Hand-over after the visit to the data-centre operator

They want a 40G hot-pluggable optical transceiver for their switches: four 10.3 Gb/s lanes each way over parallel single-mode fibre, up to 10 km. Technicians swap modules from the aisle with the rack running, one hand, no tools, neighbours on both sides. Volume is 50,000 a year.

**It must fit**
- QSFP cage and connector, SFF-8661: body 18.35 × 8.5 mm; card 16.4 × 1.0 mm, 38 pads at 0.8 mm. Two spring flaps in the cage catch the module 29.6 mm ahead of its stop face.
- The host's heat sink, which presses on the face opposite the label.
- An MPO-12 plug, angle-polished, without pins (IEC 61754-7). Its sleeve is 12.4 × 7.7 mm; it pushes with up to 11.8 N.

**Targets**
- Outside the cage: no wider than 18.35 mm, no higher than 14.5 mm. Overall length 135 mm at most, handle included.
- Mass 60 g at most.
- 3.3 V, 3.5 W at most; case 0 to 70 °C.
- Stays in the cage under a 90 N pull; comes out with 30 N or less when released. The fibre plug holds against a 50 N tug.
- Radiated emissions to CISPR 32 Class A.
- The port stays free of dust in stock and transport. Indoor use only.

**Money**
Everything except optics and electronics should cost under 5 dollars a module.

**The maker**
A module assembly house. Its machine shop can only drill and tap at this volume. Closing is done at a bench with hand screwdrivers, and modules that fail calibration must be opened and closed again without damage.

**Design reasoning**

**What the cage and the cable ask for**

The cage fixes the section, the card and the catch points. What remains free is the inside, the nose and the handle. Positions below run in x from the nose face, which puts the stop face at 68.8 mm and the latch shoulders at 39.2 mm.

Four loads matter. A 90 N pull on the latched module has to go into the housing, not the release mechanism. A 30 N pull on the handle passes through the release. A 50 N tug reaches the fibre plug's catches. The plug's spring pushes the inner ferrule back with up to 11.8 N. Besides these, 3.5 W must reach the heat sink face.

**A housing that can be reopened**

Milled aluminium would conduct well, but the shop can only drill and tap at this volume. Folded sheet is cheap, yet a 0.4 mm floor would lie 3.35 mm below the optics' carrier, and a soft pad would have to fill all of it. The housing is therefore two zinc die castings, nickel-plated. The base has a pedestal 2.55 mm thick under the carrier, which leaves a pad only 1.2 mm thick. Casting also gives grooves, hooks and shoulders without machining, which serves the cost aim. Walls go down to 0.8 mm at the floor and 0.65 mm under the label to keep the mass down.

Four screws would be the obvious closure. At the rear, though, the 16.4 mm card leaves 0.975 mm on each side, too little for any screw. So the cover hooks under the base at the rear and takes two M1.4 screws in the nose. Two ribs on the cover drop behind shoulders in the base and keep it under the hooks. The screws come out again for rework.

**Releasing the cage's flaps**

A swinging bail would offer only about the nose's height, 13 mm, to grip among the cables. A straight pull suits a crowded row better. One strip of 0.4 mm stainless steel 304 forms two side arms and a bridge under the nose. Each flap drops into a hollow 0.9 mm deep in an arm and bears on shoulders of both shells. Fully seated, it covers about 0.6 × 1.5 mm on the base and 0.5 × 1.4 mm on the cover. That is 1.6 mm² a side, and 45 N / 1.6 mm² = 28 MPa.

When the arms are pulled forward, 27° ramps lift the flaps. The round crests reach the shoulders after 2 mm, flush with the housing's sides. There, ears on the arms meet the cover and the whole module follows. The ear's flat contact is about 0.3 × 0.4 mm, so 15 N gives 125 MPa.

A single return spring under the port would lie in 1.9 mm of zinc, and a 1.4 mm one would leave only 0.25 mm above and below it. Two springs of 1.4 mm diameter sit in the side walls instead. With 0.25 mm wire and 15 working coils, the rate is 73,000 × 0.25⁴ / (8 × 1.15³ × 15) = 1.56 N/mm. Squeezed by 1.2 mm at rest and 3.2 mm when pulled, the pair gives 3.7 N and 10 N.

The handle is TPE moulded over the arms' prongs. Two rails pass beside the fibre plug to a ribbed pad that ends 49 mm in front of the nose.

**Holding two ferrules face to face**

The customer's plug has no pins, so the module's MT ferrule carries two. A receptacle in PBT-GF30 guides the plug and grips it with two moulded fingers. Its flange is trapped in the base.

A ferrule clamped solidly would rattle or be crushed as the castings vary. Instead, two coil springs press it forward against a shoulder in the receptacle. With 0.4 mm wire, a 2.0 mm mean diameter and 5 working coils, each gives 5.84 N/mm × 1.9 mm = 11 N. The pair's 22 N exceeds the plug's 11.8 N, so the optical face stays put. A hard stop 0.2 mm behind catches abuse.

The two fibre ribbons, four fibres each, run 18.7 mm to the optics with a 1 mm bow. The bend radius is 18.7² / (2π² × 1) = 17.7 mm, in fibre rated for 7.5 mm.

**Getting 3.5 W out**

Transmitter and receiver stand side by side on a nickel-plated copper carrier glued under the board's front end. Below it a silicone pad, 14.5 × 11 mm, is squeezed from 1.5 to 1.2 mm. About 149 mm² of it touches the carrier. At 3.5 W/mK the rise is 3.5 × 0.0012 / (3.5 × 0.000149) = 8 K if all the heat goes this way. The folded housing's 3.35 mm gap would make it 22 K.

**Closing the housing to radiation**

At 10.3 GHz the wavelength is 29 mm, so openings toward the aisle should stay at a few millimetres. Conductive gaskets lie in the seam from 11.5 to 42.5 mm. Beside the board there is no room for them, and crush ribs 5 mm apart on the cover's rim touch the base. A steel plate behind the ferrule closes the port except for a 3.8 mm wide fibre slot and a gap of 0.1 to 0.3 mm along its top and both sides. That gap is about 26 mm long in all, so it needs conductive contacts at short intervals, which aren't in the model yet.

**How the pieces are made**

- Shells: die casting, tumbling, nickel. The base has two side slides for flanks and hooks; its screw holes are drilled and tapped. The deep pockets get 1 to 1.5° of draft.
- Latch slider and optics cover: progressive dies, so each keeps one strip thickness and has bend radii.
- Shield plate and carrier: flat blanks with rounded corners.
- Handle, receptacle and dust plug: moulding. The handle's tool takes the slider as an insert, and slides core the port and free the fingers.
- Board: six-layer FR4.
- Label and thermal pad: cut on steel-rule dies.
- Springs: coiled with closed ends.

Bought in are the screws, gaskets, MT ferrule, guide pins, pin keeper, fibre ribbons and both optical units.

**Order of assembly**

1. Glue the ribbons into the ferrule, polish it, push in the pins and drop the keeper over them.
2. Join carrier and board, fit the optics, and bond the ribbons in a fixture that sets the ferrule's distance from the board's notches. Add the optics cover and slide on the receptacle.
3. Lay the pad in the base, then the board with its port. Drop in the shield plate and press the backing springs down their ramps.
4. Lower the latch with its handle into the side grooves, push it back 7 mm, and add return springs and gaskets.
5. Hook the cover in at the rear, swing it down through about 1° and drive both screws.
6. Calibrate, label and cap.

**Check against the brief**

- Cage section, card and catch distance: met, 18.35 × 8.5 mm, 16.4 × 1.0 mm and 29.6 mm.
- Card's 38 pads at 0.8 mm: sized but not drawn; the board in the model is still bare.
- Plug's sleeve, 12.4 × 7.7 mm: met, the mouth is at least 12.7 × 8.0 mm.
- Width outside the cage: met, 18.35 mm; the handle is 18.3 mm.
- Height outside the cage: met, 13.0 mm.
- Length: met, 122 mm.
- Mass: not shown; about 50 g against 60 g is an estimate until the pieces are summed.
- Reach of 10 km, with four 10.3 Gb/s lanes each way: to be tested. The weakest launch of −6 dBm against −14.4 dBm sensitivity leaves 8.4 dB; 10 km at 0.4 dB/km uses 4 dB.
- Power of 3.5 W: to be tested; the optical units take 1.1 W of it.
- Case 0 to 70 °C: to be tested in a host.
- Holding 90 N: to be tested; 28 MPa is low for zinc.
- Release within 30 N: to be tested, since the host connector's friction counts and the handle's curved rails also bend.
- Plug held at 50 N: to be tested; the fingers see about 71 MPa.
- Emissions: to be tested, once the plate behind the ferrule has its contacts.
- Dust: to be tested; the plug fills the port, and a rib under its stem fills the key slot, of which a plain stem would leave about 0.5 mm open. The plug therefore goes in only one way up. Nothing is watertight.
- One-handed swap without tools: to be tried in a full, cabled row; the straight pull needs no tool, but its force is still open.
- Reopening without damage: missed as drawn. Two screws and the hooks come apart, but the crush ribs stay flattened and may close the seam less well the second time. A new cover would renew the seam's ribs, but not the base's own crush ribs, which nip the board. Before release, both sets must give way to contacts that spring back.
- Cost: not costed; prices at 50,000 a year must be added up against the 5 dollars. Cast shells, two screws and stamped parts serve it.

Some trade-offs remain. Only 0.5 mm of zinc surrounds the screw threads toward the port and the latch arms, so the bench uses torque-limiting hand screwdrivers, set to 0.05 N·m. With a friction factor of 0.2, a screw then clamps with at most 0.05 / (0.2 × 0.0014) = 179 N; whether the thin walls bear this has to be tried on castings. The upper latch shoulder is just 0.5 mm deep. Copper expands more than the glass optics glued to it, so that joint needs thermal cycling. At the ferrule's hard stop, 0.2 mm back, the ribbons' bow grows to √(1² + 4 × 18.7 × 0.2 / π²) = 1.6 mm and they tighten to an estimated 11 mm radius, nearer to their rating.

design.py (build123d, millimetres) builds the pieces and their assembly, and ends with product, the parts list, where each made piece names the folder of its shop programs. Its other words: bodies: what moves as one, the first standing still; joins: how the copies of a body hold; joints: a tree, each at 0 in the pose drawn; holds_by: the pair that keeps a setting, or hand, or load; flexible: thin and springy; stops: copies that meet at the end of a range; springs: their two ends; order: each copy with the way it comes from, and how far; show: about six seconds of the product at work; stands: false if it is held, hung or bolted down; mounted: what a wall, door or bench holds; comes_out: pulls right out; part_of: the larger machine; yearly: how many are made in a year; spec: the ratings, loads, sizes and flows of such a product; turn: leaves its place by turning; tools: tool points with their payload.

FILE: design.py
from math import pi, radians, sin, tan

from build123d import *


# Shell. x runs from the nose face to the rear tip; the label face is up.
WIDTH, HEIGHT = 18.35, 8.5  # QSFP module, SFF-8661
SIDE = WIDTH / 2
SINK_Z = 2.9  # the face under the host's heat sink
LABEL_Z = SINK_Z + HEIGHT
NOSE_TOP, NOSE_BOTTOM, SEAM = LABEL_Z + 1.6, 0.3, 10.1
BROW_X, CHIN_X, NOSE_END, REAR, TIP = 17.3, 15.3, 20, 65.3, 73
STOP_X = TIP - 4.2  # QSFP stop face
SHOULDER_X = STOP_X - 29.6  # QSFP latch shoulders
LEAD_OUT = [(SHOULDER_X, SIDE - 0.3), (SHOULDER_X + 0.5, SIDE), (SHOULDER_X, SIDE)]  # a flap lifted this far rides over the shoulder
LIP_Z, RELIEF_Z, RELIEF_X, FOOT_X, FOOT_Y = SINK_Z + 2.7, 4.7, 51.4, 70.1, 8.15
LAND_Y = 6.8  # edge of the heat sink land beside the relief
LIP_HOLE, LIP_HOLE_X, LIP_HOLE_Y = 1.5, 69.8, 6
GUARD_X, GUARD_Y, GUARD_T = 71, 6.9, 0.65  # the cover's lip over the card
HOOK_X, HOOK_Z, HOOK_RUN, HOOK_RISE, TOE_X, TOE_Z = 62.7, 10.7, 0.9, 1, 61.4, 9.2
TOOTH_X, TOOTH_END = 44.2, 45.6
EDGE_R, PLAY, DRAFT = 0.2, 0.1, 1
LEAN = tan(radians(DRAFT))

# Rooms in the shell
WALL, BAY_Y, BAY_R, BAY_DRAFT = 0.8, 6.4, 0.4, 1.5
FLOOR, PEDESTAL_X, PEDESTAL_Z, CEILING = SINK_Z + WALL, 35.5, 5.45, LABEL_Z - WALL
BAY_X, LEDGE_Y, INNER_Y, TRACK_GAP = 43.2, 7.5, 8.3, 0.2  # board bay; the rear walls stand clear of the tracks
SPINE_X, SPINE_END, SPINE_Y, RIM_X = 20.1, 46, 6.2, 43.8  # the cover is stiffened against the pad and gaskets
WEB_X, WEB_END, WEB_Y, WEB_T, WEB_H = 20.7, 35.8, 5, 1, 2  # the webs also keep the backing springs down
CRUSH_XS, CRUSH_R, CRUSH = (48.5, 53.5, 58.5), 0.3, 0.03  # ribs on the rim close the seam beside the board
DOWEL_H, DOWEL_PLAY, SWING = 0.8, 0.02, 1  # the cover swings down behind two shoulders, which keep it under its hooks
SCREW_X, SCREW_Y, SCREW_Z, NOTCH_W, HEAD_D, HEAD_H = 5.1, 7.5, 11.9, 3.1, 2.5, 0.5
SCREW_D, SCREW_L, SCREW_PITCH = 1.4, 5, 0.3  # M1.4 leaves 0.5 of wall toward the port and the latch arm
TAP_DRILL, TAP_DEPTH, DRILL_DEPTH, CLEARANCE_D = 1.1, 4, 4.8, 1.6
LABEL_X, LABEL_END, LABEL_Y, LABEL_R, LABEL_T, LABEL_SINK = 23, 60.7, 6, 0.7, 0.1, 0.15
GASKET_W, GASKET_H, GASKET_X, GASKET_END = 0.6, 0.65, 11.5, 42.5  # squeezed to 0.5

# Latch slider
STRIP, BEND_R, CORNER_R = 0.4, 0.4, 0.2
STROKE = 2
ARM_Z, ARM_H, TONGUE_H = 7.1, 5.8, 2.8
EAR_LOW, EAR_TOP, TRACK_W = 3.7, 10.7, STRIP + 2 * PLAY  # the ears run behind lips of both shells
ARM_Y, HOLLOW = SIDE - STRIP / 2, 0.9  # the cage's flaps drop into the hollow
GROOVE_Y = SIDE - STRIP - PLAY
TRACK_Y = GROOVE_Y - HOLLOW
GROOVE_Z, NOTCH_Z = ARM_Z - ARM_H / 2 - PLAY, ARM_Z - TONGUE_H / 2 - PLAY
TOOTH_Z, NOTCH_END = 2 * ARM_Z - NOTCH_Z, SHOULDER_X + 3
BRIDGE_X, BRIDGE_END, EAR_X, EAR_END = 1.4, 6.9, 36.8, SHOULDER_X - 0.2
WINDOW_X, WINDOW_END, WINDOW_H, LUG_X, LUG_H, LUG_Y = 18.9, 23, 2.8, 19.7, 1.4, 7.35
PRONG_Y, PRONG_Z = 8.25, 5.5
PRONG_X, ANCHOR_END, ANCHOR_Z, EYE_X, EYE_ZS, EYE_W, EYE_H = -5.8, -2.3, 2.8, -4, (4.6, 8.1), 2, 2.4  # inside the tab
JOGGLE_X, JOGGLE_END, RAMP_X, RAMP_END = -1.2, -0.2, 32.8, 36
BUMP_X, CREST_X, CREST_RISE = SHOULDER_X + 0.1, SHOULDER_X + STROKE, 0.08  # the bump lifts the cage's flap; its round crest arrives as the stroke ends
TUCK_L, TUCK = 0.65, 0.3
ARM_LINE = [(PRONG_X, PRONG_Y), (JOGGLE_X, PRONG_Y), (JOGGLE_END, ARM_Y), (RAMP_X, ARM_Y), (RAMP_END, ARM_Y - HOLLOW), (BUMP_X, ARM_Y - HOLLOW),
            (CREST_X, ARM_Y + CREST_RISE), (CREST_X + TUCK_L, ARM_Y - TUCK)]
LUG_LINE = [(WINDOW_X, ARM_Y), (LUG_X + STRIP / 2, ARM_Y), (LUG_X + STRIP / 2, LUG_Y)]
BRIDGE_LINE = [(-ARM_Y, SINK_Z), (-ARM_Y, NOSE_BOTTOM + STRIP / 2), (ARM_Y, NOSE_BOTTOM + STRIP / 2), (ARM_Y, SINK_Z)]
SPRING_D, SPRING_WIRE, SPRING_L, SPRING_FREE, SPRING_COILS, SPRING_Y = 1.4, 0.25, 7.5, 8.7, 17, 7.85  # together 3.7 N at rest and 10 N pulled
SPRING_X, POCKET_Y, POCKET_H, RIB_W = LUG_X - SPRING_L, 7.1, 1.8, 1.1

# Pull tab
TAB_X, TAB_TIP, TAB_Y, TAB_R, RAIL_W, RAIL_H = -1.4, -49.1, 9.15, 2, 2, 3
ROOT_X, ROOT_TOP, ROOT_R, THROAT_R = -7.2, 12.9, 3.5, 4.1
WAVE = [(TAB_TIP, 0), (-42, 0.3), (-34.5, 1.9), (-25.2, 5.1), (-18.5, 3.4), (ROOT_X - THROAT_R, 1.9)]  # underside of the rails
THUMB_X, THUMB_END, THUMB_T = -47.3, -33.3, 1.9
GRIP_X, GRIP_PITCH, GRIP_COUNT, GRIP_L, GRIP_W, GRIP_H = -43.9, 1.2, 9, 11, 0.65, 0.45

# Optical port: MPO receptacle, IEC 61754-7, with an MT ferrule, IEC 61754-5
PORT_Z, MOUTH_H, MOUTH_Y, MOUTH_L, THROAT_Y, FLARE = 6.7, 8, 6.55, 4.1, 6.3, 0.4  # the mouth takes the plug's sleeve, 12.4 x 7.7
PORT_W, PORT_H, KEY_W, KEY_H, RIDGE_W, CATCH_X = 8.7, 5.1, 3.1, 0.75, 9.6, 1.6
FACE_X = CATCH_X + 8.3  # optical plane
PORT_FLOOR = PORT_Z - MOUTH_H / 2
FINGER_X, FINGER_T, FINGER_H, LEAD, JOG_X, JOG_END = 0.3, 0.8, 2.5, 0.5, 4.6, 5.4
GUIDE_X, GUIDE_Y, FLARE_L, SLIT_Z = 4.6, 3.6, 0.6, FINGER_H / 2 + 0.5
COLLAR_X, PORT_END, COLLAR_END, KEEL_Y, KEEL_H = 9, 10.4, 11.6, 2.4, 0.5
FLANGE_X, FLANGE_END, FLANGE_Y, FLANGE_H, SLEEVE_WALL, MT_PLAY = 9.5, 11, 7.4, 5.8, 1, 0.15
MT_W, MT_H, MT_L, MT_COLLAR = 6.4, 2.5, 8, (2, 7, 3)
MT_ANGLE = -8  # the face falls back on the key's side, where a down-angled plug leads
PIN_D, PIN_PITCH, PIN_OUT, FIBRE_D, FIBRE_PITCH, FIBRE_SINK = 0.7, 4.6, 2.3, 0.125, 0.25, 0.25
MT_END, KEEPER_T, KEEPER_SLOT, SLOT_Z = FACE_X + MT_L, 0.8, 3.4, 0.5
KEEPER_WEB, PIN_NECK, PIN_PLAY = 0.3, 0.4, 0.05  # the keeper's web sits in a groove of each pin
SHIELD_X, SHIELD_T, SHIELD_Y, SHIELD_SLOT, SHIELD_R = MT_END + KEEPER_T, 0.3, 6.1, 3.8, 0.5
SHIELD_UP, SHIELD_DOWN = CEILING - PLAY - PORT_Z, PORT_Z - FLOOR
BACK_D, BACK_WIRE, BACK_L, BACK_FREE, BACK_COILS, BACK_Y = 2.4, 0.4, 4.6, 6.5, 7, 4
BACK_X, SEAT_X = SHIELD_X + SHIELD_T, SHIELD_X + SHIELD_T + BACK_L
BUTT_X, CRADLE_END, CRADLE_Y, CRADLE_Z = BACK_X + 0.2, SEAT_X + 1.2, 2, 8  # the cradles' fronts are the ferrule's hard stop

# Dust plug
PLUG_TIP, PLUG_RIM, PLUG_W, PLUG_H, PLUG_WEB, PLUG_R = -13.2, 1.7, 10.2, 5.8, 2.2, 1.4
CAP_X, CAP_END, CAP_W, CAP_H, NECK_W, NECK_H = -3.3, -1.2, 14.1, 9.4, 12.5, 8.4
STEM_L, STEM_W, STEM_H, STEM_WALL, STEM_BORE = 9, PORT_W + 0.2, PORT_H + 0.55, 1, 7  # squeezed between the guides
STEM_KEY_W, STEM_KEY_Z = KEY_W + 0.2, -PORT_H / 2 - KEY_H - 0.1  # squeezed in the keyway

# Board and optics
CARD_W, CARD_T, CARD_EDGE, CARD_R = 16.4, 1, STOP_X + 2.5, 0.5  # QSFP card, SFF-8661
CONTACT_PITCH, CONTACT_W, CONTACT_X, CONTACT_SETBACK = 0.8, 0.54, CARD_EDGE - 3.2, (0.55, 1, 1.45)  # ground, supply, signal
CONTACT_Y = 7  # pads 1 and 20 from the card's middle; pads 19 and 38 lie at 7.4, SFF-8661
CARD_Z = LABEL_Z - 2.25 - CARD_T
BOARD_X, POST_X, POST_R, NOTCH_R, NIP_W = 43.5, 56, 0.77, 0.8, 0.4
CARRIER_X, CARRIER_END, CARRIER_Y, CARRIER_T, CARRIER_R = 36.2, 52, 6, 1.5, 0.8
FORK_X, FORK_W = 46.8, 2  # the carrier stands clear of the board's signal vias
OPTIC_X, OPTIC_Y, OPTIC_W, OPTIC_H, BENCH_T, TAIL_L, TAIL_T, TAIL_Y = 36.6, 3, 5, 1.4, 0.3, 1.8, 0.15, 7.1
HOOD_T, HOOD_L, HOOD_TOP = 0.2, 6.4, SEAM - 0.2
HOOD_Y, HOOD_H = OPTIC_Y + OPTIC_W / 2 + 0.15 + HOOD_T / 2, HOOD_TOP - CARD_Z  # its legs stand on the carrier
HOOD_LINE = [(-HOOD_Y, -HOOD_H), (-HOOD_Y, -HOOD_T / 2), (HOOD_Y, -HOOD_T / 2), (HOOD_Y, -HOOD_H)]
PAD_X, PAD_L, PAD_W, PAD_T, PAD_R = 44.5, 14.5, 11, 1.5, 1  # squeezed to 1.2
RIBBON_W, RIBBON_T, RIBBON_Y, RIBBON_GRIP = 1.1, 0.3, 4 * FIBRE_PITCH, 2.4
RIBBON_BOW = 1  # 0.24 of slack at R18, in fibre that is rated for R7.5
RIBBON_RUN = Vector(OPTIC_X - MT_END, OPTIC_Y - RIBBON_Y, CARD_Z + OPTIC_H / 2 - PORT_Z)


def patch(x0, x1, y0, y1, r=0, mode=Mode.ADD):
    """A rectangle by its edges, in the open sketch."""
    with Locations(((x0 + x1) / 2, (y0 + y1) / 2)):
        RectangleRounded(x1 - x0, y1 - y0, r, mode=mode) if r else Rectangle(x1 - x0, y1 - y0, mode=mode)


def strip_section(points, thickness, radius):
    """The section of a strip that is bent along a middle line."""
    with BuildSketch(mode=Mode.PRIVATE) as section:
        with BuildLine() as middle:
            FilletPolyline(*points, radius=radius + thickness / 2)
        trace(middle.line, line_width=thickness)
    return section.sketch


def mouth():
    """The plan of the room for the plug's sleeve, with its lead-in."""
    with BuildSketch(mode=Mode.PRIVATE) as plan:
        patch(-1, MOUTH_L, -MOUTH_Y, MOUTH_Y, BAY_R)
        Polygon((FLARE - 2, -MOUTH_Y - 2), (FLARE, -MOUTH_Y), (FLARE, MOUTH_Y), (FLARE - 2, MOUTH_Y + 2), align=None)
    return plan.sketch


def fork(x0, x1, half, r, slot_x, slot_w, thickness):
    """A flat blank with a slot that is open toward x1."""
    with BuildPart() as plate:
        with BuildSketch() as outline:
            patch(x0, x1, -half, half)
            patch(slot_x, x1, -slot_w / 2, slot_w / 2, mode=Mode.SUBTRACT)
            fillet(outline.vertices(), r)
        extrude(amount=thickness)
    return plate.part


def coil(d, wire, length):
    with BuildPart() as spring:
        with BuildSketch():
            Circle(d / 2)
            Circle(d / 2 - wire, mode=Mode.SUBTRACT)
        extrude(amount=length)
    return spring.part


def base_casting():
    with BuildPart() as bays:
        with BuildSketch(Plane.XY.offset(SEAM)) as plan:
            patch(-2, FLANGE_END, -THROAT_Y, THROAT_Y)
            patch(FLANGE_X - tan(radians(BAY_DRAFT)) * (SEAM - PORT_Z), FLANGE_END + 0.3, -FLANGE_Y - 0.2, FLANGE_Y + 0.2)  # the flange bears on its front wall
            patch(FLANGE_END, BAY_X + 1, -BAY_Y, BAY_Y)
            patch(BAY_X, REAR - WALL, -LEDGE_Y, LEDGE_Y)
            fillet(plan.vertices(), BAY_R + 0.1)
        extrude(amount=PORT_FLOOR - SEAM, taper=BAY_DRAFT)
        with BuildSketch(Plane.XZ):  # the floor steps up to the heat pedestal
            Polygon((COLLAR_END + 1, 0), (TIP, 0), (TIP, PEDESTAL_Z), (PEDESTAL_X, PEDESTAL_Z), (PEDESTAL_X - 2, FLOOR),
                    (COLLAR_END + 2, FLOOR), (COLLAR_END + 1, PORT_FLOOR), align=None)
        extrude(amount=SIDE, both=True, mode=Mode.SUBTRACT)
        with BuildSketch(Plane.XY.offset(CRADLE_Z)):  # cradles of the backing springs
            patch(BUTT_X - PLAY, CRADLE_END, CRADLE_Y, SIDE, BAY_R)
            mirror(about=Plane.XZ)
        extrude(amount=-HEIGHT, dir=(0, 0, 1), taper=-BAY_DRAFT, mode=Mode.SUBTRACT)
        fillet([e for e in bays.edges() if e.bounding_box().max.Z < PEDESTAL_Z + PLAY and abs(e.center().Y) > 1 and e.center().X > COLLAR_END + 2], 0.3)
    with BuildPart() as base:
        with BuildSketch(Plane.XZ):
            Polygon((0, NOSE_BOTTOM), (CHIN_X, NOSE_BOTTOM), (NOSE_END, SINK_Z), (TIP, SINK_Z), (TIP, LIP_Z), (REAR, LIP_Z),
                    (REAR - LEAN * (LABEL_Z - LIP_Z), LABEL_Z), (HOOK_X, LABEL_Z), (HOOK_X, HOOK_Z),
                    (HOOK_X + HOOK_RUN, HOOK_Z - HOOK_RISE), (HOOK_X + HOOK_RUN, TOE_Z), (TOE_X, TOE_Z),
                    (TOE_X - HOOK_RUN, SEAM), (LEAN * (SEAM - PORT_FLOOR), SEAM), (0, PORT_FLOOR), align=None)
        extrude(amount=SIDE, both=True)
        fillet([e for e in base.edges() if abs(e.center().Y) > INNER_Y and e.bounding_box().max.Z < SINK_Z + PLAY and e.center().X > 1], EDGE_R)
        add(bays.part, mode=Mode.SUBTRACT)
        with BuildSketch(Plane.XY.offset(SEAM)):
            add(mouth())
        extrude(amount=PORT_FLOOR - SEAM, taper=BAY_DRAFT, mode=Mode.SUBTRACT)
        with BuildSketch(Plane.XY.offset(PORT_FLOOR)):  # takes the receptacle's keel, key down only
            patch(GUIDE_X - 0.3, COLLAR_END + 0.3, -KEEL_Y - 0.2, KEEL_Y + 0.2, BAY_R)
        extrude(amount=-KEEL_H, taper=DRAFT, mode=Mode.SUBTRACT)
        with BuildSketch(Plane.XY.offset(FLOOR)):  # the shield plate's hard stop stands square
            patch(MT_END, BUTT_X, -SHIELD_Y - PLAY, SHIELD_Y + PLAY)
        extrude(amount=HEIGHT, mode=Mode.SUBTRACT)
        with BuildPart(mode=Mode.SUBTRACT) as beds:  # beds of the backing springs, with a ramp down to each seat
            with BuildSketch(Plane.XZ.offset(-BACK_Y)):
                low = PORT_Z - BACK_D / 2 - PLAY
                Polygon((BACK_X, low), (SEAT_X, low), (SEAT_X, CRADLE_Z - FLARE_L), (SEAT_X + FLARE_L, CRADLE_Z), (BACK_X, CRADLE_Z), align=None)
            extrude(amount=BACK_D / 2 + PLAY, both=True)
            fillet(beds.edges().filter_by(Axis.X).group_by(Axis.Z)[0], BACK_D / 2)
            mirror(about=Plane.XZ)
        with BuildSketch(Plane.XY.offset(CARD_Z - PLAY)):  # ledges for the board
            patch(BAY_X - 0.1, TIP, -INNER_Y, INNER_Y, BAY_R)
        extrude(amount=HEIGHT, mode=Mode.SUBTRACT)
        with BuildSketch(Plane.XY.offset(CARD_Z - TRACK_GAP)):
            patch(REAR - 2, TIP, 0.5 - LEDGE_Y, LEDGE_Y - 0.5)
        extrude(amount=1, mode=Mode.SUBTRACT)
        with BuildPart() as seats:
            with BuildSketch(Plane.XY.offset(CARD_Z - PLAY)), Locations((POST_X, INNER_Y)):  # post: snug in the board's notch lengthwise
                Circle(POST_R)
            extrude(amount=CARD_T)
            chamfer(seats.edges().sort_by(Axis.Z)[-1], 0.3)
            with BuildSketch(Plane.XY.offset(CARD_Z - PLAY)):  # crush rib: nips the board under the hook
                patch(HOOK_X, HOOK_X + NIP_W, LEDGE_Y, INNER_Y)
            extrude(amount=PLAY)
            mirror(about=Plane.XZ)
        with BuildSketch(Plane.XY.offset(RELIEF_Z)):  # the recess behind the stop face, and the relief along one side
            patch(STOP_X, TIP + 1, -FOOT_Y, FOOT_Y, BAY_R)
            patch(RELIEF_X, FOOT_X, LAND_Y, WIDTH, BAY_R)
        extrude(amount=-RELIEF_Z, mode=Mode.SUBTRACT)
        with Locations([(LIP_HOLE_X, s * LIP_HOLE_Y, LIP_Z) for s in (1, -1)]):
            Box(LIP_HOLE, LIP_HOLE, HEIGHT / 2, mode=Mode.SUBTRACT)
        with BuildSketch(Plane.YZ):  # room for the slider's bridge; its end is the rear stop
            patch(-WIDTH, WIDTH, -1, NOSE_TOP)
            patch(-GROOVE_Y, GROOVE_Y, NOSE_BOTTOM + STRIP + 2 * PLAY, 2 * NOSE_TOP, BEND_R, Mode.SUBTRACT)
        extrude(amount=BRIDGE_END, mode=Mode.SUBTRACT)
        with BuildPart(mode=Mode.SUBTRACT):  # the grooves of the latch arms, open toward the cover
            with BuildSketch(Plane.XY.offset(GROOVE_Z)):
                patch(0, SHOULDER_X, GROOVE_Y, WIDTH)
                Polygon(*LEAD_OUT, align=None)
            extrude(amount=HEIGHT)
            with BuildSketch(Plane.XY.offset(GROOVE_Z)):
                patch(RAMP_X - SPRING_L, SHOULDER_X, TRACK_Y, WIDTH, CORNER_R)
            extrude(amount=HEIGHT, taper=-DRAFT)
            with BuildSketch(Plane.XY.offset(NOTCH_Z)):
                patch(EAR_X, NOTCH_END, TRACK_Y - LEAN * (NOTCH_Z - GROOVE_Z), WIDTH, CORNER_R)
            extrude(amount=HEIGHT, taper=-DRAFT)
            with BuildSketch(Plane.XY.offset(GROOVE_Z)):  # track of the lower ear
                patch(EAR_X - SPRING_L, SHOULDER_X, TRACK_Y, TRACK_Y + TRACK_W, CORNER_R)
            extrude(amount=EAR_LOW - PLAY - GROOVE_Z)
            with BuildSketch(Plane.XY.offset(ARM_Z - POCKET_H / 2)):  # spring pocket
                patch(SPRING_X, LUG_X + 1.5, POCKET_Y, WIDTH, CORNER_R)
            extrude(amount=HEIGHT, taper=-DRAFT)
            with BuildSketch(Plane.XZ.offset(2 * PLAY - INNER_Y)):  # seat of the cover's tooth
                Polygon((EAR_X, TOOTH_Z), (TOOTH_X, TOOTH_Z), (TOOTH_END, SEAM), (EAR_X, SEAM), align=None)
            extrude(amount=-2)
            mirror(about=Plane.XZ)
    return base.part


def make_base():
    with BuildPart() as base:
        add(base_casting())
        with Locations([(SCREW_X, s * SCREW_Y, SEAM) for s in (1, -1)]):
            Hole(SCREW_D / 2, TAP_DEPTH)
            Hole(TAP_DRILL / 2, DRILL_DEPTH)
    return base.part

def make_cover():
    with BuildPart() as cover:
        with BuildSketch(Plane.XZ):
            Polygon((0, SEAM), (REAR, SEAM), (REAR, LABEL_Z), (NOSE_END, LABEL_Z), (BROW_X, NOSE_TOP), (0, NOSE_TOP), align=None)
        extrude(amount=SIDE, both=True)
        fillet([e for e in cover.edges() if abs(e.center().Y) > INNER_Y and e.bounding_box().min.Z > CEILING], EDGE_R)
        with BuildSketch(Plane.XY.offset(SEAM)):  # rim that laps inside the base and holds the board
            patch(RIM_X, REAR, PLAY - INNER_Y, INNER_Y - PLAY)
        extrude(amount=CARD_Z + CARD_T - SEAM)
        with BuildSketch(Plane.XY.offset(LABEL_Z)):
            patch(REAR, GUARD_X, -GUARD_Y, GUARD_Y)
        extrude(amount=-GUARD_T)
        with BuildSketch(Plane.XY.offset(PORT_FLOOR + MOUTH_H)):
            add(mouth())
            patch(0, COLLAR_END + 1, -THROAT_Y, THROAT_Y, BAY_R)
        extrude(amount=-1, mode=Mode.SUBTRACT)
        with BuildSketch(Plane.XY.offset(CEILING)) as plan:
            patch(GASKET_X - 1, BAY_X + 1, -BAY_Y - GASKET_W - 0.15, BAY_Y + GASKET_W + 0.15)
            patch(BAY_X, REAR - WALL, -LEDGE_Y, LEDGE_Y)
            fillet([v for v in plan.vertices() if abs(v.X - BAY_X) > PLAY], BAY_R)
        extrude(amount=-2, taper=-DRAFT, mode=Mode.SUBTRACT)
        with BuildSketch(Plane.XY.offset(CEILING)):  # the spine leaves a groove for each gasket
            patch(SPINE_X, SPINE_END, -SPINE_Y, SPINE_Y, BAY_R)
        extrude(amount=SEAM - CEILING, taper=DRAFT)
        with BuildSketch(Plane.XY.offset(CARD_Z + CARD_T + TRACK_GAP)):
            patch(REAR - 2, TIP, 0.5 - LEDGE_Y, LEDGE_Y - 0.5)
        extrude(amount=-1, mode=Mode.SUBTRACT)
        with BuildSketch(Plane.XY.offset(LABEL_Z)):
            patch(LABEL_X - 0.1, LABEL_END + 0.1, -LABEL_Y - 0.1, LABEL_Y + 0.1, LABEL_R + 0.1)
        extrude(amount=-LABEL_SINK, mode=Mode.SUBTRACT)
        with BuildPart(mode=Mode.SUBTRACT):
            with BuildSketch(Plane.XY.offset(TOE_Z)):  # room for the base's hook
                patch(HOOK_X - PLAY, TIP, INNER_Y - PLAY, WIDTH)
            extrude(amount=HEIGHT)
            with BuildSketch(Plane.XY.offset(SCREW_Z)):
                SlotCenterPoint((SCREW_X, SIDE), (SCREW_X, SCREW_Y), NOTCH_W)
            extrude(amount=2, taper=-DRAFT)
            mirror(about=Plane.XZ)
        with Locations([(SCREW_X, s * SCREW_Y, SCREW_Z) for s in (1, -1)]):
            Hole(CLEARANCE_D / 2, SCREW_Z - SEAM)
        with BuildPart():
            with BuildSketch(Plane.XZ.offset(-SIDE)):  # wedge toe under the hook
                Polygon((TOE_X + PLAY, TOE_Z + PLAY), (HOOK_X + HOOK_RUN - PLAY, TOE_Z + PLAY), (HOOK_X + HOOK_RUN - PLAY, HOOK_Z - HOOK_RISE + PLAY),
                        (HOOK_X - PLAY, HOOK_Z + PLAY), (TOE_X - HOOK_RUN + 2 * PLAY, SEAM), align=None)
            extrude(amount=SIDE - INNER_Y + PLAY)
            with BuildSketch(Plane.XZ.offset(-SIDE)):  # tooth: the upper latch shoulder
                Polygon((SHOULDER_X, TOOTH_Z + PLAY), (TOOTH_X - PLAY, TOOTH_Z + PLAY), (TOOTH_END - 2 * PLAY, SEAM), (SHOULDER_X, SEAM), align=None)
            extrude(amount=SIDE - INNER_Y + PLAY)
            with BuildSketch(Plane.XY.offset(CARD_Z + CARD_T)):  # the tooth passes outside the board
                patch(SHOULDER_X, TOOTH_END, 0, TRACK_Y + TRACK_W)
            extrude(amount=-CARD_T, mode=Mode.SUBTRACT)
            with BuildSketch(Plane.XZ.offset(-SPRING_Y)):  # rib over the spring; its front is the dowel, whose ramp draws the cover under the hooks
                x, z = SPRING_X - LEAN * (SEAM - DOWEL_H - ARM_Z + POCKET_H / 2) + DOWEL_PLAY, ARM_Z + POCKET_H / 2
                Polygon((x, SEAM), (x, SEAM - DOWEL_H), (x + HOOK_RUN + 0.2, z), (LUG_X, z), (LUG_X, SEAM), align=None)
            extrude(amount=RIB_W / 2, both=True)
            with BuildSketch(Plane.XY.offset(SEAM)), Locations([(x, INNER_Y + CRUSH - CRUSH_R) for x in CRUSH_XS]):
                Circle(CRUSH_R)
            extrude(amount=CARD_Z + CARD_T - SEAM, taper=5)
            with BuildSketch(Plane.XY.offset(SEAM)):  # stiffening web
                patch(WEB_X, WEB_END, WEB_Y - WEB_T, WEB_Y, BAY_R)
            extrude(amount=-WEB_H, taper=BAY_DRAFT)
            mirror(about=Plane.XZ)
        with BuildPart(mode=Mode.SUBTRACT):
            with BuildSketch(Plane.XY.offset(TOOTH_Z)):  # track of the upper ear; its front end limits the stroke
                patch(EAR_X - STROKE, EAR_END + HOOK_RUN + PLAY, TRACK_Y, TRACK_Y + TRACK_W)
            extrude(amount=EAR_TOP + PLAY / 2 - TOOTH_Z)
            with BuildSketch(Plane.XY.offset(TOOTH_Z)):
                Polygon(*LEAD_OUT, align=None)
            extrude(amount=SEAM - TOOTH_Z)
            mirror(about=Plane.XZ)
        fillet([e for e in cover.edges().filter_by_position(Axis.Z, SEAM - PLAY, SEAM + PLAY).filter_by_position(Axis.X, WEB_X - PLAY, WEB_END + PLAY)
                if abs(e.center().Y) < WEB_Y + PLAY], 0.3)
    return cover.part


def make_slider():
    top, bottom = ARM_Z + ARM_H / 2, ARM_Z - ARM_H / 2
    with BuildPart() as slider:
        add(strip_section(ARM_LINE, STRIP, BEND_R))
        extrude(amount=NOSE_TOP, dir=(0, 0, 1))
        with BuildSketch(Plane.XZ) as outline:
            patch(PRONG_X, ANCHOR_END, ANCHOR_Z, top)
            patch(PRONG_X, BRIDGE_END, PRONG_Z, top)
            patch(BRIDGE_X, EAR_END, bottom, top)
            patch(EAR_X, EAR_END, EAR_LOW, EAR_TOP)
            patch(EAR_X, NOTCH_END, ARM_Z - TONGUE_H / 2, ARM_Z + TONGUE_H / 2)
            patch(BRIDGE_X, BRIDGE_END, -1, top)
            patch(WINDOW_X, WINDOW_END, ARM_Z - WINDOW_H / 2, ARM_Z + WINDOW_H / 2, mode=Mode.SUBTRACT)
            patch(BRIDGE_X, LUG_X - BEND_R, ARM_Z - LUG_H / 2, ARM_Z + LUG_H / 2)
            fillet([v for v in outline.vertices() if abs(v.X - LUG_X + BEND_R) > PLAY], CORNER_R)
            patch(0, BRIDGE_END + 1, -2, SINK_Z, mode=Mode.SUBTRACT)
            with Locations([(EYE_X, z) for z in EYE_ZS]):  # the tab's plastic runs through them
                SlotOverall(EYE_H, EYE_W, rotation=90, mode=Mode.SUBTRACT)
        extrude(amount=-WIDTH, mode=Mode.INTERSECT)
        with BuildSketch(Plane.XY.offset(ARM_Z)):  # the lug that the spring pushes
            add(strip_section(LUG_LINE, STRIP, BEND_R))
        extrude(amount=LUG_H / 2, both=True)
        mirror(about=Plane.XZ)
        with BuildSketch(Plane.YZ.offset(BRIDGE_X)):
            add(strip_section(BRIDGE_LINE, STRIP, BEND_R))
        extrude(amount=BRIDGE_END - BRIDGE_X, dir=(1, 0, 0))
    return slider.part


def wave(lift):
    """The line of the tab's rails, in the open BuildLine."""
    return Spline([(x, z + lift) for x, z in WAVE], tangents=[(1, 0), (1, 0)])


def above_wave(lift):
    with BuildPart() as room:
        with BuildSketch(Plane.XZ):
            with BuildLine():
                floor = wave(lift)
                Polyline(floor @ 1, (WAVE[-1][0], NOSE_TOP), (TAB_TIP, NOSE_TOP), floor @ 0)
            make_face()
        extrude(amount=WIDTH, both=True)
    return room.part


def tab_body():
    rail_z, gap = WAVE[-1][1], TAB_Y - RAIL_W
    with BuildPart() as tab:
        with BuildSketch(Plane.XZ):
            with BuildLine():
                under, over = wave(0), wave(RAIL_H)
                Line(under @ 0, over @ 0)
                throat = JernArc(over @ 1, (1, 0), THROAT_R, 88)
                neck = PolarLine(throat @ 1, ROOT_TOP - rail_z - RAIL_H - THROAT_R - ROOT_R + 0.25, 88)
                crown = JernArc(neck @ 1, neck % 1, ROOT_R, -88)
                Polyline(crown @ 1, (TAB_X - LEAN * (ROOT_TOP - PRONG_Z), (crown @ 1).Y), (TAB_X, PRONG_Z), (TAB_X - LEAN * (PRONG_Z - rail_z), rail_z), under @ 1)
            make_face()
        extrude(amount=WIDTH, both=True)
        with BuildSketch(Plane.XY.offset(-1)):
            patch(TAB_TIP + PLAY, 5, -TAB_Y, TAB_Y, TAB_R)
        extrude(amount=NOSE_TOP + 2, taper=DRAFT / 2, mode=Mode.INTERSECT)
        with BuildSketch():  # the opening between the rails
            patch(THUMB_END, 5, -gap, gap, TAB_R)
        extrude(amount=NOSE_TOP + 1, taper=-DRAFT / 2, mode=Mode.SUBTRACT)
        with BuildPart(mode=Mode.SUBTRACT):  # thumb recess, less its ribs
            with BuildSketch():
                patch(THUMB_X, 5, -gap, gap, TAB_R)
            extrude(amount=NOSE_TOP + 1, taper=-DRAFT / 2)
            add(above_wave(THUMB_T), mode=Mode.INTERSECT)
            with BuildPart(mode=Mode.SUBTRACT):
                with BuildSketch():
                    with Locations([(GRIP_X + i * GRIP_PITCH, 0) for i in range(GRIP_COUNT)]):
                        SlotOverall(GRIP_L, GRIP_W, rotation=90)
                extrude(amount=ROOT_TOP)
                add(above_wave(THUMB_T + GRIP_H), mode=Mode.SUBTRACT)
        rim = [f for f in tab.faces() if f.normal_at().Z > 0.02 and f.bounding_box().max.Y > gap + 1]
        fillet([e for f in rim for e in f.edges() if sum(e in g.edges() for g in rim) == 1 and e.center().X < TAB_X - 0.5], EDGE_R)
    return tab.part


def make_pull_tab():
    with BuildPart() as tab:
        add(tab_body())
        add(make_slider(), mode=Mode.SUBTRACT)
    return tab.part


def make_spring():
    return coil(SPRING_D, SPRING_WIRE, SPRING_L)


def make_receptacle():
    inner, ridge, slope = PORT_W / 2, RIDGE_W / 2, tan(radians(30))
    outer, high, sleeve_end = ridge + FINGER_T, MOUTH_H / 2 - PLAY, MT_END - MT_COLLAR[0]
    lag = FINGER_T * tan(radians(15))
    with BuildPart() as receptacle:
        with BuildSketch() as plan:  # collar, and the stiff guides round the plug
            patch(JOG_END, COLLAR_END, -outer, outer)
            patch(GUIDE_X, COLLAR_END, -GUIDE_Y, GUIDE_Y)
            fillet(plan.vertices(), 0.3)
        extrude(amount=high)
        draft(receptacle.faces().sort_by(Axis.Z)[1:-1], Plane.XY, DRAFT)
        mirror(about=Plane.XY)
        with BuildSketch():
            patch(FLANGE_X, FLANGE_END, -FLANGE_Y, FLANGE_Y, BAY_R)
        extrude(amount=FLANGE_H / 2, both=True, taper=BAY_DRAFT)
        with BuildSketch():  # sleeve round the ferrule
            patch(PORT_END, sleeve_end, -MT_W / 2 - SLEEVE_WALL, MT_W / 2 + SLEEVE_WALL)
        extrude(amount=MT_H / 2 + SLEEVE_WALL, both=True)
        fillet([e for e in receptacle.edges() if abs(e.center().X - COLLAR_END) < 0.1 and abs(e.center().Y) < PORT_W / 2 and abs(e.center().Z) < PORT_H / 2], BAY_R)
        with BuildSketch(Plane.XY.offset(-high)):
            patch(GUIDE_X + 0.1, COLLAR_END - 0.1, -KEEL_Y, KEEL_Y, BAY_R)
        extrude(amount=-KEEL_H + PLAY)
        with BuildSketch():  # windows for the fingers
            patch(0, COLLAR_X, -SIDE, SIDE)
        extrude(amount=SLIT_Z, both=True, mode=Mode.SUBTRACT)
        with BuildSketch():  # lead-in of the side guides
            Polygon((JOG_END, -inner - FLARE), (JOG_END + FLARE_L, -inner), (JOG_END + FLARE_L, inner), (JOG_END, inner + FLARE), align=None)
        extrude(amount=PORT_H / 2, both=True, mode=Mode.SUBTRACT)
        with BuildSketch() as fingers:  # 30 degrees in, 60 out; the plug's sleeve locks them
            Polygon((COLLAR_X + 1, outer), (COLLAR_X, outer), (COLLAR_X, inner + FINGER_T), (JOG_END + lag, inner + FINGER_T), (JOG_X + lag, outer),
                    (FINGER_X, outer), (FINGER_X, inner + LEAD), (FINGER_X + LEAD / slope, inner), (CATCH_X - (ridge - inner) * slope, inner),
                    (CATCH_X, ridge), (JOG_X, ridge), (JOG_END, inner), (COLLAR_X + 1, inner), align=None)
            fillet(fingers.vertices().sort_by_distance((COLLAR_X, inner + FINGER_T))[0], BAY_R)
            mirror(about=Plane.XZ)
        extrude(amount=FINGER_H / 2, both=True, dir=(0, 0, 1))
        with BuildSketch(Plane.XZ):  # the port, with its lead-in
            flare = PORT_H / 2 + LEAN / 2 * (PORT_END - GUIDE_X)
            edge = [(PORT_END, PORT_H / 2), (GUIDE_X + FLARE_L, flare), (GUIDE_X, flare + FLARE)]
            Polygon(*edge, *[(x, -z) for x, z in edge[::-1]], align=None)
        extrude(amount=PORT_W / 2, both=True, mode=Mode.SUBTRACT)
        with BuildSketch(Plane.YZ.offset(PORT_END)):
            patch(-KEY_W / 2, KEY_W / 2, -PORT_H / 2 - KEY_H, 0)
        extrude(amount=GUIDE_X - PORT_END, taper=-DRAFT / 2, mode=Mode.SUBTRACT)
        for x, wider in ((GUIDE_X + FLARE_L + 0.1, 0), (GUIDE_X, FLARE)):  # lead-in of the keyway
            with BuildSketch(Plane.YZ.offset(x)):
                patch(-KEY_W / 2 - wider, KEY_W / 2 + wider, -PORT_H / 2 - KEY_H - wider, 0)
        loft(mode=Mode.SUBTRACT)
        with BuildSketch(Plane.YZ.offset(PORT_END)):
            Rectangle(MT_W + MT_PLAY, MT_H + MT_PLAY)
        extrude(amount=MT_L, taper=-DRAFT / 2, mode=Mode.SUBTRACT)
    return receptacle.part


def make_ferrule():
    with BuildPart() as ferrule:
        with BuildSketch(Plane.YZ.offset(MT_L)):
            Rectangle(MT_W, MT_H)
        extrude(amount=-MT_L - 1)
        with Locations((MT_L - MT_COLLAR[0] / 2, 0)):
            Box(*MT_COLLAR)
        split(bisect_by=Plane.YZ.rotated((0, MT_ANGLE, 0)))
        with BuildSketch(Plane.YZ):
            with GridLocations(PIN_PITCH, 0, 2, 1):
                Circle(PIN_D / 2)
        extrude(amount=MT_L, both=True, mode=Mode.SUBTRACT)
        with BuildSketch(Plane.YZ):
            with GridLocations(FIBRE_PITCH, 0, 12, 1):
                Circle(FIBRE_D / 2)
        extrude(amount=FIBRE_SINK, both=True, mode=Mode.SUBTRACT)
        with Locations([(MT_L, s * RIBBON_Y) for s in (1, -1)]):
            Box(2 * RIBBON_GRIP, RIBBON_W, RIBBON_T, mode=Mode.SUBTRACT)
    return ferrule.part


def make_pin_keeper():
    with BuildPart() as keeper:
        with BuildSketch(Plane.YZ):  # drops over the ribbons
            Rectangle(*MT_COLLAR[1:])
            patch(-KEEPER_SLOT / 2, KEEPER_SLOT / 2, -MT_H, SLOT_Z, mode=Mode.SUBTRACT)
            with Locations([(s * PIN_PITCH / 2, -MT_H / 2) for s in (1, -1)]):
                SlotCenterToCenter(MT_H, PIN_NECK + PIN_PLAY, rotation=90, mode=Mode.SUBTRACT)
        extrude(amount=KEEPER_T)
        with BuildSketch(Plane.YZ.offset(KEEPER_WEB)):  # room for the pins' heads
            patch(-PIN_PITCH / 2 - SLOT_Z, PIN_PITCH / 2 + SLOT_Z, -MT_H, SLOT_Z)
        extrude(amount=KEEPER_T, mode=Mode.SUBTRACT)
    return keeper.part


def make_guide_pin():
    with BuildPart() as pin:
        with BuildSketch(Plane.YZ.offset(-PIN_OUT)):
            Circle(PIN_D / 2)
        extrude(amount=PIN_OUT + MT_L + KEEPER_T - PIN_PLAY)
        chamfer(pin.edges().filter_by(GeomType.CIRCLE), 0.2)
        with BuildSketch(Plane.YZ.offset(MT_L - PIN_PLAY)):
            Circle(PIN_D)
            Circle(PIN_NECK / 2, mode=Mode.SUBTRACT)
        extrude(amount=KEEPER_WEB + PIN_PLAY, mode=Mode.SUBTRACT)
    return pin.part


def make_shield_plate():
    return fork(-SHIELD_UP, SHIELD_DOWN, SHIELD_Y, SHIELD_R, -SLOT_Z, SHIELD_SLOT, SHIELD_T)


def make_backing_spring():
    return coil(BACK_D, BACK_WIRE, BACK_L)


def make_dust_plug():
    with BuildPart() as plug:
        with BuildSketch(Plane.XZ) as grip:
            patch(PLUG_TIP, PLUG_TIP + PLUG_RIM, -PLUG_H / 2, PLUG_H / 2)
            patch(PLUG_TIP, CAP_END, -PLUG_WEB / 2, PLUG_WEB / 2)
            fillet([v for v in grip.vertices().group_by(Axis.X)[1] if abs(v.Y) < PLUG_WEB], PLUG_R)
        extrude(amount=PLUG_W / 2, both=True)
        with BuildSketch(Plane.YZ.offset(CAP_X)):
            Rectangle(CAP_W, CAP_H)
        extrude(amount=CAP_END - CAP_X)
        fillet([e for e in plug.edges() if e.center().X < CAP_X - PLAY and abs(e.center().Y) > 1 or e.center().X < PLUG_TIP + PLAY
                or abs(e.center().Y) > CAP_W / 2 - PLAY or abs(e.center().Z) > CAP_H / 2 - PLAY], 0.25)
        with BuildSketch(Plane.YZ.offset(CAP_END)):
            RectangleRounded(NECK_W, NECK_H, 0.5)
        extrude(amount=-CAP_END)
        with BuildSketch(Plane.YZ):
            RectangleRounded(STEM_W, STEM_H, 0.5)
        extrude(amount=STEM_L)
        chamfer(plug.faces().sort_by(Axis.X)[-1].edges(), 0.3)
        with BuildSketch(Plane.XZ):  # rib that fills the keyway, key down only
            top = (STEM_WALL - STEM_H) / 2
            Polygon((0, top), (0, STEM_KEY_Z), (STEM_L - 0.3, STEM_KEY_Z), (STEM_L, STEM_KEY_Z + 0.3), (STEM_L, top), align=None)
        extrude(amount=STEM_KEY_W / 2, both=True)
        with BuildSketch(Plane.YZ.offset(STEM_L)):  # clears the guide pins
            RectangleRounded(STEM_W - 2 * STEM_WALL, STEM_H - 2 * STEM_WALL, 0.5)
        extrude(amount=-STEM_BORE, taper=DRAFT, mode=Mode.SUBTRACT)
    return plug.part


def make_board():
    with BuildPart() as board:
        with BuildSketch():
            patch(BOARD_X, CARD_EDGE, -CARD_W / 2, CARD_W / 2, CARD_R)
            with Locations([(POST_X, s * CARD_W / 2) for s in (1, -1)]):
                Circle(NOTCH_R, mode=Mode.SUBTRACT)
        extrude(amount=CARD_T)
    return board.part


def make_carrier():
    return fork(CARRIER_X, CARRIER_END, CARRIER_Y, CARRIER_R, FORK_X, FORK_W, CARRIER_T)

def optical_bench(side, parts):
    """A bought sub-assembly: bench, fibre array, its parts (x, length, width, height, count) and a flex tail with 15 leads."""
    length = BOARD_X - 0.1 - OPTIC_X
    with BuildPart() as bench:
        for x, long, wide, high, count in [(0, length, OPTIC_W, BENCH_T, 1), (0, 2.6, OPTIC_W - 0.6, OPTIC_H, 1), (length - 0.8, 0.8, OPTIC_W, CARD_T, 1), *parts]:
            with Locations((x, 0)), GridLocations(0, 1, 1, count):
                Box(long, wide, high, align=(Align.MIN, Align.CENTER, Align.MIN))
        with BuildSketch(Plane.XY.offset(CARD_T)):
            patch(length - 0.8, length + TAIL_L, -OPTIC_W / 2, OPTIC_W / 2)
            patch(length, length + TAIL_L, *sorted((0, side * (TAIL_Y - OPTIC_Y))))  # the four monitor leads and the supply
        extrude(amount=TAIL_T)
        with Locations((0, 0, OPTIC_H / 2)):
            Box(2 * RIBBON_GRIP, RIBBON_W, RIBBON_T, mode=Mode.SUBTRACT)
    return bench.part


def make_transmitter():
    return optical_bench(-1, [(2.9, 0.6, 4.2, 1.2, 1), (3.8, 0.6, 0.7, 1.1, 4), (4.7, 1.3, 0.7, 0.75, 4)])  # isolator, lenses, lasers

def make_receiver():
    return optical_bench(1, [(2.9, 0.6, 0.7, 0.75, 4), (3.9, 2.1, 3.4, 0.75, 1)])


def make_receive_ribbon():
    """Slack fibre that is clamped at both ends: an S from the ferrule to the optics, and a bow across it."""
    along, offset = Vector(RIBBON_RUN.X, 0, 0), Vector(0, RIBBON_RUN.Y, RIBBON_RUN.Z)
    bow = along.cross(offset).normalized() * RIBBON_BOW
    with BuildPart() as ribbon:
        for t in (i / 16 for i in range(17)):
            middle = RIBBON_RUN * t - offset * sin(2 * pi * t) / (2 * pi) + bow * sin(pi * t) ** 2
            with BuildSketch(Plane(middle, x_dir=(0, 1, 0), z_dir=along)):
                Rectangle(RIBBON_W, RIBBON_T)
        loft()
        for end in ribbon.faces().sort_by(SortBy.AREA)[:2]:
            extrude(end, amount=RIBBON_GRIP)
    return ribbon.part


def make_transmit_ribbon():
    return mirror(make_receive_ribbon(), Plane.XZ)


def make_optics_cover():
    with BuildPart() as hood:
        with BuildSketch(Plane.YZ):
            add(strip_section(HOOD_LINE, HOOD_T, HOOD_T))
        extrude(amount=HOOD_L, dir=(1, 0, 0))
    return hood.part


def make_thermal_pad():
    with BuildPart() as pad:
        with BuildSketch():
            RectangleRounded(PAD_L, PAD_W, PAD_R)
        extrude(amount=PAD_T)
    return pad.part


def make_gasket():
    with BuildPart() as gasket:
        with BuildSketch(Plane.YZ.offset(GASKET_X)) as bead:
            patch(-GASKET_W / 2, GASKET_W / 2, 0, GASKET_H)
            fillet(bead.vertices().group_by(Axis.Y)[-1], 0.25)
        extrude(amount=GASKET_END - GASKET_X)
    return gasket.part


def make_label():
    with BuildPart() as label:
        with BuildSketch():
            patch(LABEL_X, LABEL_END, -LABEL_Y, LABEL_Y, LABEL_R)
        extrude(amount=LABEL_T)
    return label.part


def make_screw():
    with BuildPart() as screw:
        with BuildSketch(Plane.XZ):
            r, head = SCREW_D / 2, HEAD_D / 2
            Polygon((0, HEAD_H), (0, -SCREW_L), (r - 0.2, -SCREW_L), (r, 0.2 - SCREW_L), (r, 0), (head, 0), (head, HEAD_H), align=None)
        revolve(axis=Axis.Z)
        fillet(screw.edges().filter_by(GeomType.CIRCLE).sort_by(Axis.Z)[-1], EDGE_R)
        for turn in (30, 120):  # cross recess
            with BuildSketch(Plane.XZ.rotated((0, 0, turn))):
                Polygon((-0.75, HEAD_H), (-0.25, HEAD_H - 0.7), (0.25, HEAD_H - 0.7), (0.75, HEAD_H), align=None)
            extrude(amount=0.17, both=True, mode=Mode.SUBTRACT)
    return screw.part


if __name__ == "__main__":
    spring, backing, screw, pin, gasket = make_spring(), make_backing_spring(), make_screw(), make_guide_pin(), make_gasket()
    assembly = Compound(children=[
        Location((0, 0, 0)) * make_base(),  # Base-1
        Location((0, 0, 0)) * make_cover(),  # Cover-1
        *[Location((SCREW_X, s * SCREW_Y, SCREW_Z)) * screw for s in (-1, 1)],  # Screw
        Location((0, 0, LABEL_Z - LABEL_SINK)) * make_label(),  # Label-1
        *[Location((0, s * (BAY_Y + GASKET_W / 2), SEAM)) * gasket for s in (-1, 1)],  # EMI gasket
        Location((0, 0, 0)) * make_slider(),  # Latch slider-1
        Location((0, 0, 0)) * make_pull_tab(),  # Pull tab-1
        *[Location((SPRING_X, s * SPRING_Y, ARM_Z), (0, 90, 0)) * spring for s in (-1, 1)],  # Return spring
        Location((0, 0, PORT_Z)) * make_receptacle(),  # MPO receptacle-1
        Location((FACE_X, 0, PORT_Z)) * make_ferrule(),  # MT ferrule-1
        *[Location((FACE_X, s * PIN_PITCH / 2, PORT_Z)) * pin for s in (-1, 1)],  # Guide pin
        Location((MT_END, 0, PORT_Z)) * make_pin_keeper(),  # Pin keeper-1
        Location((SHIELD_X, 0, PORT_Z), (0, 90, 0)) * make_shield_plate(),  # Shield plate-1
        *[Location((BACK_X, s * BACK_Y, PORT_Z), (0, 90, 0)) * backing for s in (-1, 1)],  # Backing spring
        Location((0, 0, PORT_Z)) * make_dust_plug(),  # Dust plug-1
        Location((0, 0, CARD_Z)) * make_board(),  # Board-1
        Location((0, 0, CARD_Z - CARRIER_T)) * make_carrier(),  # Optical carrier-1
        Location((OPTIC_X, -OPTIC_Y, CARD_Z)) * make_transmitter(),  # Transmitter-1
        Location((OPTIC_X, OPTIC_Y, CARD_Z)) * make_receiver(),  # Receiver-1
        Location((MT_END, -RIBBON_Y, PORT_Z)) * make_transmit_ribbon(),  # Transmit ribbon-1
        Location((MT_END, RIBBON_Y, PORT_Z)) * make_receive_ribbon(),  # Receive ribbon-1
        Location((OPTIC_X, 0, HOOD_TOP)) * make_optics_cover(),  # Optics cover-1
        Location((PAD_X, 0, PEDESTAL_Z)) * make_thermal_pad(),  # Thermal pad-1
    ])

UP, FRONT, BEHIND = [0, 0, 1], [-1, 0, 0], [1, 0, 0]
RIBBONS = ["Transmit ribbon-1", "Receive ribbon-1"]
product = {
    "name": "40G QSFP+ PLR4 optical transceiver",
    "yearly": 50000,
    "pieces": {
        "Base": {"folder": "base", "material": "zinc", "finish": "bright silver nickel",  # both shells are ZnAl4, with copper under the nickel
                 "threads": [{"male": False, "d": SCREW_D, "pitch": SCREW_PITCH, "from": [SCREW_X, s * SCREW_Y, SEAM], "to": [SCREW_X, s * SCREW_Y, SEAM - TAP_DEPTH]} for s in (-1, 1)]},
        "Cover": {"folder": "cover", "material": "zinc", "finish": "bright silver nickel"},
        "Latch slider": {"folder": "slider", "material": "stainless steel 304", "finish": "#dadbdc stainless steel"},
        "Pull tab": {"folder": "pull_tab", "material": "TPE", "finish": "#2f86e0 plastic"},  # a hard grade, about 45 Shore D
        "Return spring": {"folder": "spring", "material": "stainless spring steel 301", "finish": "stainless steel"},
        "MPO receptacle": {"folder": "receptacle", "material": "PBT-GF30 V0", "finish": "black plastic"},
        "Backing spring": {"folder": "backing_spring", "material": "stainless spring steel 301", "finish": "stainless steel"},
        "Shield plate": {"folder": "shield_plate", "material": "stainless steel 304", "finish": "stainless steel"},
        "Dust plug": {"folder": "dust_plug", "material": "rubber EPDM", "finish": "black rubber"},
        "Board": {"folder": "board", "material": "FR4", "finish": "green"},
        "Optical carrier": {"folder": "carrier", "material": "copper", "finish": "nickel"},
        "Optics cover": {"folder": "optics_cover", "material": "stainless steel 304", "finish": "stainless steel"},
        "Thermal pad": {"folder": "thermal_pad", "material": "silicone", "finish": "grey rubber"},  # ultra-soft gap filler, 3.5 W/mK, 6 N
        "Label": {"folder": "label", "material": "PET", "finish": "white plastic"},
        "Screw": {"bought": "precision screw M1.4 x 5, low pan head, cross recess, thread lock", "material": "stainless steel 304", "finish": "#dadbdc stainless steel", "grams": 0.08,
                  "threads": [{"male": True, "d": SCREW_D, "pitch": SCREW_PITCH, "from": [0, 0, -SCREW_PITCH], "to": [0, 0, -SCREW_L]}]},
        "EMI gasket": {"bought": "conductive silicone gasket, D section 0.6 x 0.65", "material": "silicone", "finish": "grey rubber", "grams": 0.03},
        "MT ferrule": {"bought": "MT ferrule, 12 fibres, single-mode, 8 degree polish", "material": "PPS-GF40", "finish": "dark grey plastic", "grams": 0.25},
        "Guide pin": {"bought": "MT guide pin 0.7, ground, grooved", "material": "stainless steel 420", "finish": "stainless steel", "grams": 0.03},
        "Pin keeper": {"bought": "MT pin keeper, slotted for grooved pins", "material": "stainless steel 304", "finish": "stainless steel", "grams": 0.09},
        **{name: {"bought": "bend-insensitive single-mode fibre ribbon, G.657.A2, 4 fibres", "material": "glass", "finish": "yellow plastic", "grams": 0.01, "flexible": True}
           for name in ("Transmit ribbon", "Receive ribbon")},  # the fibres lie loose in the bends
        "Transmitter": {"bought": "optical sub-assembly, 4 x 10G 1310 nm DFB lasers with four monitor diodes, lenses, isolator and fibre array, -6 to -1 dBm, 0.7 W", "material": "glass", "finish": "gold", "grams": 0.2},
        "Receiver": {"bought": "optical sub-assembly, 4 x 10G PIN photodiodes with amplifier, four power monitors and fibre array, -14.4 dBm, 0.4 W", "material": "glass", "finish": "gold", "grams": 0.2},
    },
    "bodies": {"shell": ["Base-1"], "latch": ["Latch slider-1", "Pull tab-1"], "plug": ["Dust plug-1"]},
    "joins": [
        ["Pull tab-1", "Latch slider-1", "overmould"],
        ["Label-1", "Cover-1", "glue"],
        ["Optical carrier-1", "Board-1", "glue"],
        ["Optics cover-1", "Optical carrier-1", "glue"],
        *[[unit, "Optical carrier-1", "glue"] for unit in ("Transmitter-1", "Receiver-1")],
        *[[unit, "Board-1", "solder"] for unit in ("Transmitter-1", "Receiver-1")],
        ["Transmit ribbon-1", "Transmitter-1", "glue"],
        ["Receive ribbon-1", "Receiver-1", "glue"],
        *[[ribbon, "MT ferrule-1", "glue"] for ribbon in RIBBONS],
        ["Pin keeper-1", "MT ferrule-1", "glue"],
        *[[soft, "Base-1", "glue"] for soft in ("EMI gasket-1", "EMI gasket-2", "Thermal pad-1")],  # gaskets cure in place, the pad holds by its tack
    ],
    "joints": [
        {"name": "release", "type": "slide", "on": "shell", "moves": "latch", "at": [LUG_X, 0, ARM_Z], "axis": FRONT, "range": [0, STROKE]},
        {"name": "uncap", "type": "slide", "on": "shell", "moves": "plug", "at": [0, 0, PORT_Z], "axis": FRONT, "range": [0, STEM_L + 3], "comes_out": True,
         "holds_by": ["Dust plug-1", "MPO receptacle-1"]},
    ],
    "stops": [{"joint": "release", "at": 0, "between": ["Latch slider-1", "Base-1"]},
              {"joint": "release", "at": STROKE, "between": ["Latch slider-1", "Cover-1"]},
              {"joint": "uncap", "at": 0, "between": ["Dust plug-1", "Base-1"]}],
    "springs": [{"copy": f"Return spring-{n}", "from": ["shell", [SPRING_X, s * SPRING_Y, ARM_Z]], "to": ["latch", [LUG_X, s * SPRING_Y, ARM_Z]]} for n, s in ((1, -1), (2, 1))],
    "order": [
        {"group": "harness", "steps": [
            {"put": ["MT ferrule-1"]},
            {"put": RIBBONS, "from": BEHIND, "travel": 5},  # glued in; then the face is polished
            {"put": ["Guide pin-1", "Guide pin-2"], "from": FRONT, "travel": 12},
            {"put": ["Pin keeper-1"], "from": UP, "travel": 5}]},  # tacked with the ribbons' epoxy
        {"group": "engine", "steps": [
            {"put": ["Optical carrier-1"]},
            {"put": ["Board-1"], "from": UP, "travel": 5},
            {"put": ["Transmitter-1", "Receiver-1"], "from": UP, "travel": 5},
            {"put": ["@harness"], "from": FRONT, "travel": 5},  # bonded in a fixture that sets the ferrule's distance from the board's notches
            {"put": ["Optics cover-1"], "from": UP, "travel": 6},
            {"put": ["MPO receptacle-1"], "from": FRONT, "travel": 12}]},
        {"group": "handle", "steps": [{"put": ["Latch slider-1"]}, {"put": ["Pull tab-1"], "from": FRONT, "travel": 8}]},  # moulded in place
        {"put": ["Base-1"]},
        {"put": ["Thermal pad-1"], "from": UP, "travel": 10},
        {"put": ["@engine"], "from": UP, "travel": 12},
        {"put": ["Shield plate-1"], "from": UP, "travel": 10},
        {"put": ["Backing spring-1", "Backing spring-2"], "from": UP, "travel": 8},
        {"put": ["@handle"], "path": [[-BRIDGE_END - 0.2, 0, 0], [0, 0, 15]]},
        {"put": ["Return spring-1", "Return spring-2"], "from": UP, "travel": 8},
        {"put": ["EMI gasket-1", "EMI gasket-2"], "from": UP, "travel": 5},
        {"put": ["Cover-1"], "turn": {"at": [HOOK_X + HOOK_RUN, 0, HOOK_Z - HOOK_RISE], "axis": [0, 1, 0], "angle": SWING}, "path": [[-HOOK_RUN, 0, HOOK_RISE], [0, 0, 10]]},
        {"put": ["Screw-1", "Screw-2"], "from": UP, "travel": 8},
        {"put": ["Label-1"], "from": UP, "travel": 5},
        {"put": ["Dust plug-1"], "path": [[-STEM_L - 8, 0, 0], [0, 0, 15]]},
    ],
    "show": [{"move": {"uncap": STEM_L + 3}, "seconds": 1.5}, {"move": {"release": STROKE}, "seconds": 1}, {"move": {"release": 0}, "seconds": 0.5},
             {"move": {"release": STROKE}, "seconds": 1}, {"move": {"release": 0}, "seconds": 0.5}, {"move": {"uncap": 0}, "seconds": 1.5}],
    "stands": False,
    "mounted": ["Base-1"],
    "part_of": "network switch",
    "spec": {
        "size": [TIP - TAB_TIP, WIDTH, NOSE_TOP], "grams": 50, "volts": 3.3, "watts": 3.5, "celsius": [0, 70],
        "mates": [["Base-1", "QSFP module"], ["Base-1", "MPO adapter"], ["MT ferrule-1", "MT ferrule"]],
        "swap": {"pull": FRONT, "grip": "Pull tab-1", "release": "release", "tools": False},
        "loads": [{"on": "Pull tab-1", "newtons": 30, "way": FRONT}, {"on": "MT ferrule-1", "newtons": 11.8, "way": [1, 0, 0]},
                  {"on": "MPO receptacle-1", "newtons": 50, "way": FRONT, "at": [CATCH_X, 0, PORT_Z]}],
    },
}
